Subject: Shaft collar for 20 mm conveyor shafts

Hello,

We build small packing conveyors. Their sprockets and pulleys are keyed to plain 20 mm shafts, but nothing stops them from drifting along the shaft. We need a shaft collar that slides on over the free end and can be locked anywhere along the shaft. We expect to use 20,000 a year.

The shafts are soft bright mild steel, 20 mm diameter, tolerance h6 to h9, with no flats or grooves where the collars sit. The collar is set once when the conveyor is built and seldom moved, so a small mark on the shaft does no harm. It bears against a flat steel hub face 35 mm across that turns with the shaft. Either side of the collar may face the hub, and both should be square to the bore within 0.1 mm.

There is 12 mm of room along the shaft, and the guard leaves a clear circle of 36 mm. Nothing may stand more than 0.5 mm above the collar's round outside once it is locked. The conveyors are lifted by hand and carry many collars, so please keep each under 50 g.

The working thrust is 1,000 N in either direction, and we want it to take 2,000 N before it slips. Our fitters carry a 3 mm hexagon key with a 60 mm arm and should not need more than 100 N of hand force. The collar should arrive ready to slide on, with no loose parts. It works indoors in a dry, heated hall and should not rust there.

We understand that you have presses, saws, welding, milling, grinding and turning in house, and outside suppliers for castings, sintered parts, mouldings, heat treatment, coatings and standard hardware.

Regards,
Conveyor engineering

## Design

**What the collar has to resist**

The hub is keyed, so the collar carries thrust and no drive torque. The working load is 1,000 N either way, with slip wanted above 2,000 N. The load that strains the collar itself is the locking force, which acts all the time.

The limits are 12 mm along the shaft, a 36 mm circle and 50 g. A ring that filled the whole space would weigh about 66 g (704 mm² x 12 mm x 7.85 g/cm³), so mass limits the section before room does.

**Gripping the shaft inside a 36 mm circle**

A split ring closed by a cross screw would grip all round and leave no mark. The 3 mm key calls for an M4 cap screw, with a head 7 mm across and 4 mm long. With the head seated 2 mm from the middle of the slit and 0.5 mm of metal between head and bore, the head's far corner lies √(6² + 17.3²) = 18.3 mm from the shaft axis, outside the 18 mm radius. Seating it further out does not bring it inside before the shank breaks into the bore, so this layout does not fit.

The other choice is an unslit ring with one radial headless screw. It marks the shaft, which the customer accepts. The screw pushes on the shaft and draws the opposite wall of the bore against it, so there are two friction faces for one screw. I take this layout.

**The key chooses the screw**

A 3 mm key fits an M6 headless screw. I use ISO 4029 M6 x 6 with a cup point, class 45H. At 45 to 53 HRC its 3 mm edge bites into the soft shaft, where a flat point would rely on friction alone.

I set the tightening torque at 5 N m, which is 83 N on the 60 mm arm. The force at the point is 5,000 / (0.2 x 6) = 4,170 N.

With friction of 0.15 at both faces, the hold is 2 x 4,170 x 0.15 = 1,250 N before any bite is counted. Usual holding values for M6 cup points suggest about 2,800 N at this torque. The gap between the two figures is wide enough that only a slip test can settle it.

**Wall and width at the tapped hole**

The screw tries to stretch the ring into an oval, and bending peaks at the tapped hole. I treat the ring as free, with a mean radius of 13 mm and the load spread over the 6 mm hole. The moment is 0.318 x 4,170 x 13 - 4,170 x 6 / 8 = 14,100 N mm.

The ring is 32 mm outside and 10.5 mm wide. That leaves a 6 mm wall and two strips beside the thread, 4.5 mm wide together. Before the chamfers and countersink are taken off, the elastic stress is 14,100 / (4.5 x 6² / 6) = 520 N/mm², above the steel's yield of about 375. The fully plastic moment is 4.5 x 6² / 4 x 375 = 15,200 N mm, or about 14,700 after the chamfers and countersink, so the edge of the hole may take a small set. The section has only 4% in hand on an estimated screw force, so it isn't shown to carry the load. The shaft, which supports the sides of the ring as it closes in, is not counted.

Other sizes and torques compare like this, before chamfers:

- A 28 mm outside has a 4 mm wall and carries only 6,750 N mm.
- A 10 mm width carries 13,500 N mm, short of the 14,100 needed.
- A 35 mm outside is strong enough but brings the collar to about 52 g.
- The full 6 N m that the fitter could apply gives 16,900 N mm, so the torque stays at 5 N m. A plain key doesn't limit it, so the buyer must be asked about a torque key.

The 14 mm width of DIN 705 does not fit the room. At 10.5 mm, 1.5 mm is left for moving the collar up to the hub.

**A screw that ends level with the ring**

The wall and the screw are both 6 mm, so when the cup touches the shaft the socket end is level with the crown of the ring. The outside falls away on both sides of the crown, so the rim of the 4.8 mm end stands 0.18 mm above the round. An 8 mm screw would stand about 2 mm proud.

The collar is supplied with the point 0.5 mm back from the bore, so it slides on with its screw in place. One turn takes the point to 0.5 mm inside the bore, which covers the shaft's play and the dent. When the cup touches, 3.9 mm of full thread is engaged. The shear in the ring's thread is about 4,170 / (3.14 x 6 x 3.9 x 0.8) = 71 N/mm², about a third of what the steel bears. The thread's lead angle is 3.4 degrees, well below its friction angle of about 8.5 degrees, so it locks itself under steady load.

**Turning the ring from bar**

The ring is free-cutting steel 11SMnPb30. A sintered ring would waste less metal, but the section beside the hole relies on yielding without cracking, and pressed powder is less ductile. It would also still need the cross hole machined.

The outside is the drawn surface of 32 mm h9 bright bar and needs no cutting. The bore and both faces are finished in one chucking, which keeps the faces square to the bore. The back face is finished through a groove before the ring is parted off, because it may be the one that meets the hub. All four rims have a 0.4 mm chamfer.

The cross hole is milled with the rings in a row in a V-block, which centres the hole over the axis. A 90 degree countersink, 6.8 mm at the crown, is cut first and gives the drill a seat on the round surface. It is still about 6.2 mm across where the outside falls away, so it clears the thread all round. Tumbling removes the burr that the tap leaves in the bore.

Zinc plating, 8 µm thick and clear passivated, protects the ring. It closes both the bore and the thread, so both are cut oversize. The finished bore is 20 H8, 20.000 to 20.033 mm, which gives 0 to 0.085 mm of play on h6 to h9 shafts.

**Bought part and assembly**

The screw is the only bought part.

1. Gauge the plated bore and thread.
2. Start the screw from outside, point first.
3. Run it in until the point is 0.5 mm short of the bore.
4. Pass a 20 mm pin through the bore and pack the collar.

**Check against the brief**

- **20 mm shaft, h6 to h9:** met, with 0 to 0.085 mm of play.
- **Locks anywhere, either way round:** met; the bore is plain, and both faces are alike and lie within the 35 mm hub face.
- **12 mm along the shaft:** met, 10.5 mm.
- **36 mm circle:** met, 32.4 mm over the locked screw and 33.3 mm as supplied.
- **No more than 0.5 mm proud when locked:** met, 0.18 mm, or 0.45 mm with the longest screw (6.24 mm) and the thinnest bar.
- **Under 50 g:** met, about 40 g: 39 g for the ring (4,950 mm³ x 7.85 g/cm³) and 1 g for the screw.
- **3 mm key, under 100 N:** met, 83 N.
- **1,000 N working, 2,000 N before slip:** to be tested. Estimates run from 1,250 to 2,800 N. The lower one misses, so unless the bite makes up the gap the collar needs a second set screw, which isn't in the model.
- **Faces square within 0.1 mm:** to be tested; the turning aims at 0.05 mm.
- **Ready to slide on:** met; the screw is fitted and clear of the bore.
- **No rust in a dry hall:** to be tested. The ring is zinc plated, but the screw has only its black finish and a film of oil. If it rusts, it needs a zinc flake coating.
- **20,000 a year:** suits bar turning and milling in rows; not costed.

**Weak spots still open**

- The metal beside the hole works past yield. The screw comes oiled, and friction of 0.14 would raise its force to about 6,200 N and the bending to 21,000 N mm, past the free ring's plastic moment. Only the shaft's support at the sides then limits the set, so the thread gets no extra oil and this case must be tested. Before release the ring needs a steel that yields above about 540 N/mm², or a sum that counts the shaft.
- The short screw has a socket only 2 mm deep, which is another reason not to exceed 5 N m; the supplier must confirm that it bears even that.
- The screw is not captive and can be wound right out.
- Under vibration it needs thread locker and a torque check after the first hours. The locker is still to be specified, and the check agreed with the buyer.
- About half of the bar becomes chips.

design.py (build123d, millimetres) builds the pieces and their assembly, and ends with product, the parts list, where each made piece names the folder of its shop programs. Its other words: bodies: what moves as one, the first standing still; joints: a tree, each at 0 in the pose drawn; order: each copy with the way it comes from, and how far; show: about six seconds of the product at work; stands: false if it is held, hung or bolted down; comes_out: pulls right out; part_of: the larger machine; yearly: how many are made in a year; spec: the ratings, loads, sizes and flows of such a product.

FILE: design.py
"""Solid set screw shaft collar for a 20 mm shaft: a turned ring and a cup point set screw."""
from math import cos, radians, sin, tan

from build123d import *


# Ring
BORE = 20  # ISO 286 H8 after plating, for a shaft of h6 to h9
OUTSIDE = 32  # bright bar, h9, as drawn
WIDTH = 10.5  # narrower than the 14 of DIN 705
CHAMFER = 0.4  # all four rims
MOUTH = 6.8  # countersink at the crown; it clears the thread where the outside falls away, too
MOUTH_ANGLE = 90

# Set screw, ISO 4029 M6 x 6
THREAD = 6
PITCH = 1
SCREW_LENGTH = 6
SCREW_END = 4.8  # across the flat of the socket end
KEY = 3  # ISO 2936 hexagon key
SOCKET = KEY + 0.05  # across flats, 3.02 to 3.08
SOCKET_MOUTH = 3.7
SOCKET_DEPTH = 2
CUP = 3  # across the biting edge of the cup point
CONE_ANGLE = 120  # socket mouth

# Setting
SCREW_ANGLE = 48
POINT_CLEAR = 0.5  # the point lies this far back from the bore, so that a shaft slides in
POINT_BITE = 0.5  # and goes this far past it, for the shaft's play and the dent
WALL = (OUTSIDE - BORE) / 2
THREAD_START = (SCREW_END - CUP) / 2  # where the point's taper reaches the thread's root


def make_ring():
    """Centred on the Z axis, with the tapped hole toward +Y."""
    with BuildPart() as ring:
        with BuildSketch():
            Circle(OUTSIDE / 2)
            Circle(BORE / 2, mode=Mode.SUBTRACT)
        extrude(amount=WIDTH / 2, both=True)
        chamfer(ring.edges().filter_by(GeomType.CIRCLE), CHAMFER)
        # M6 x 1, ISO 965 6H, through one wall at mid-width
        with Locations(Plane.ZX.offset(OUTSIDE / 2)):
            CounterSinkHole(THREAD / 2, MOUTH / 2, depth=OUTSIDE / 2, counter_sink_angle=MOUTH_ANGLE)
    return ring.part


def make_set_screw():
    """Stands on its cup at z = 0, socket upward."""
    slope = 1 / tan(radians(CONE_ANGLE / 2))
    floor = SCREW_LENGTH - SOCKET_DEPTH
    with BuildPart() as screw:
        with BuildSketch(Plane.XZ):
            Polygon(
                (0, CUP / 2 * slope),
                (CUP / 2, 0),
                (THREAD / 2, (THREAD - CUP) / 2),
                (THREAD / 2, SCREW_LENGTH - (THREAD - SCREW_END) / 2),
                (SCREW_END / 2, SCREW_LENGTH),
                (SOCKET_MOUTH / 2, SCREW_LENGTH),
                (0, SCREW_LENGTH - SOCKET_MOUTH / 2 * slope),
                align=None,
            )
        revolve(axis=Axis.Z)
        with BuildSketch(Plane.XY.offset(floor)):
            RegularPolygon(SOCKET / 2, 6, major_radius=False, rotation=30)
        extrude(amount=SOCKET_DEPTH, mode=Mode.SUBTRACT)
        with BuildSketch(Plane.XZ):
            Polygon((0, floor), (0, floor - SOCKET / 2 * slope), (SOCKET / 2, floor), align=None)
        revolve(axis=Axis.Z, mode=Mode.SUBTRACT)
    return screw.part


CENTRE = (0, 0, OUTSIDE / 2)
OUTWARD = Vector(sin(radians(SCREW_ANGLE)), 0, cos(radians(SCREW_ANGLE)))
TIGHT = 360 * (POINT_CLEAR + POINT_BITE) / PITCH  # degrees of the key; the thread locks itself
OUT = -360 * (WALL - POINT_CLEAR) / PITCH  # the point is level with the outside

if __name__ == "__main__":
    place = Location(CENTRE, (0, SCREW_ANGLE, 0))
    assembly = Compound(children=[
        place * Rot(90, 0, 0) * make_ring(),  # Ring-1
        place * Pos(0, 0, BORE / 2 + POINT_CLEAR) * make_set_screw(),  # Set screw-1
    ])

product = {
    "name": "Solid set screw shaft collar",
    "yearly": 20000,
    "pieces": {
        "Ring": {"folder": "ring", "material": "free-cutting steel 11SMnPb30", "finish": "zinc steel"},
        "Set screw": {
            "bought": "cup point set screw ISO 4029 M6 x 6, 45H, hardened",
            "material": "alloy steel 42CrMo4",  # any alloy steel of class 45H, 45 to 53 HRC
            "finish": "blackened steel",
            "threads": [{"male": True, "d": THREAD, "pitch": PITCH, "from": [0, 0, THREAD_START], "to": [0, 0, SCREW_LENGTH]}],
        },
    },
    "bodies": {"ring": ["Ring-1"], "screw": ["Set screw-1"]},
    "joints": [{
        "name": "tighten", "type": "screw", "on": "ring", "moves": "screw",
        "at": list(CENTRE), "axis": list(-OUTWARD), "pitch": PITCH,
        # The user's shaft is the only stop; with no shaft the screw runs on through the wall
        "range": [OUT, TIGHT], "comes_out": True,
    }],
    "order": [
        {"put": ["Ring-1"]},
        {"put": ["Set screw-1"], "from": list(OUTWARD), "travel": 2 * WALL},
    ],
    "show": [
        {"move": {"tighten": OUT / 2}, "seconds": 2},
        {"move": {"tighten": TIGHT}, "seconds": 3},
        {"move": {"tighten": 0}, "seconds": 1},
    ],
    "stands": False,  # in use its shaft carries it
    "part_of": "shaft drive",
    "spec": {
        "size": [OUTSIDE, WIDTH, OUTSIDE],
        "grams": 40,
        "mates": [["Ring-1", f"plain bore {BORE} H8"], ["Set screw-1", f"hex key {KEY}"]],
        "loads": [
            {"joint": "tighten", "newton_metres": 5},  # tightening torque, estimated; it bears on the user's shaft
            {"on": "Ring-1", "newtons": 1000, "way": [0, 1, 0]},  # working thrust, estimated
        ],
    },
}
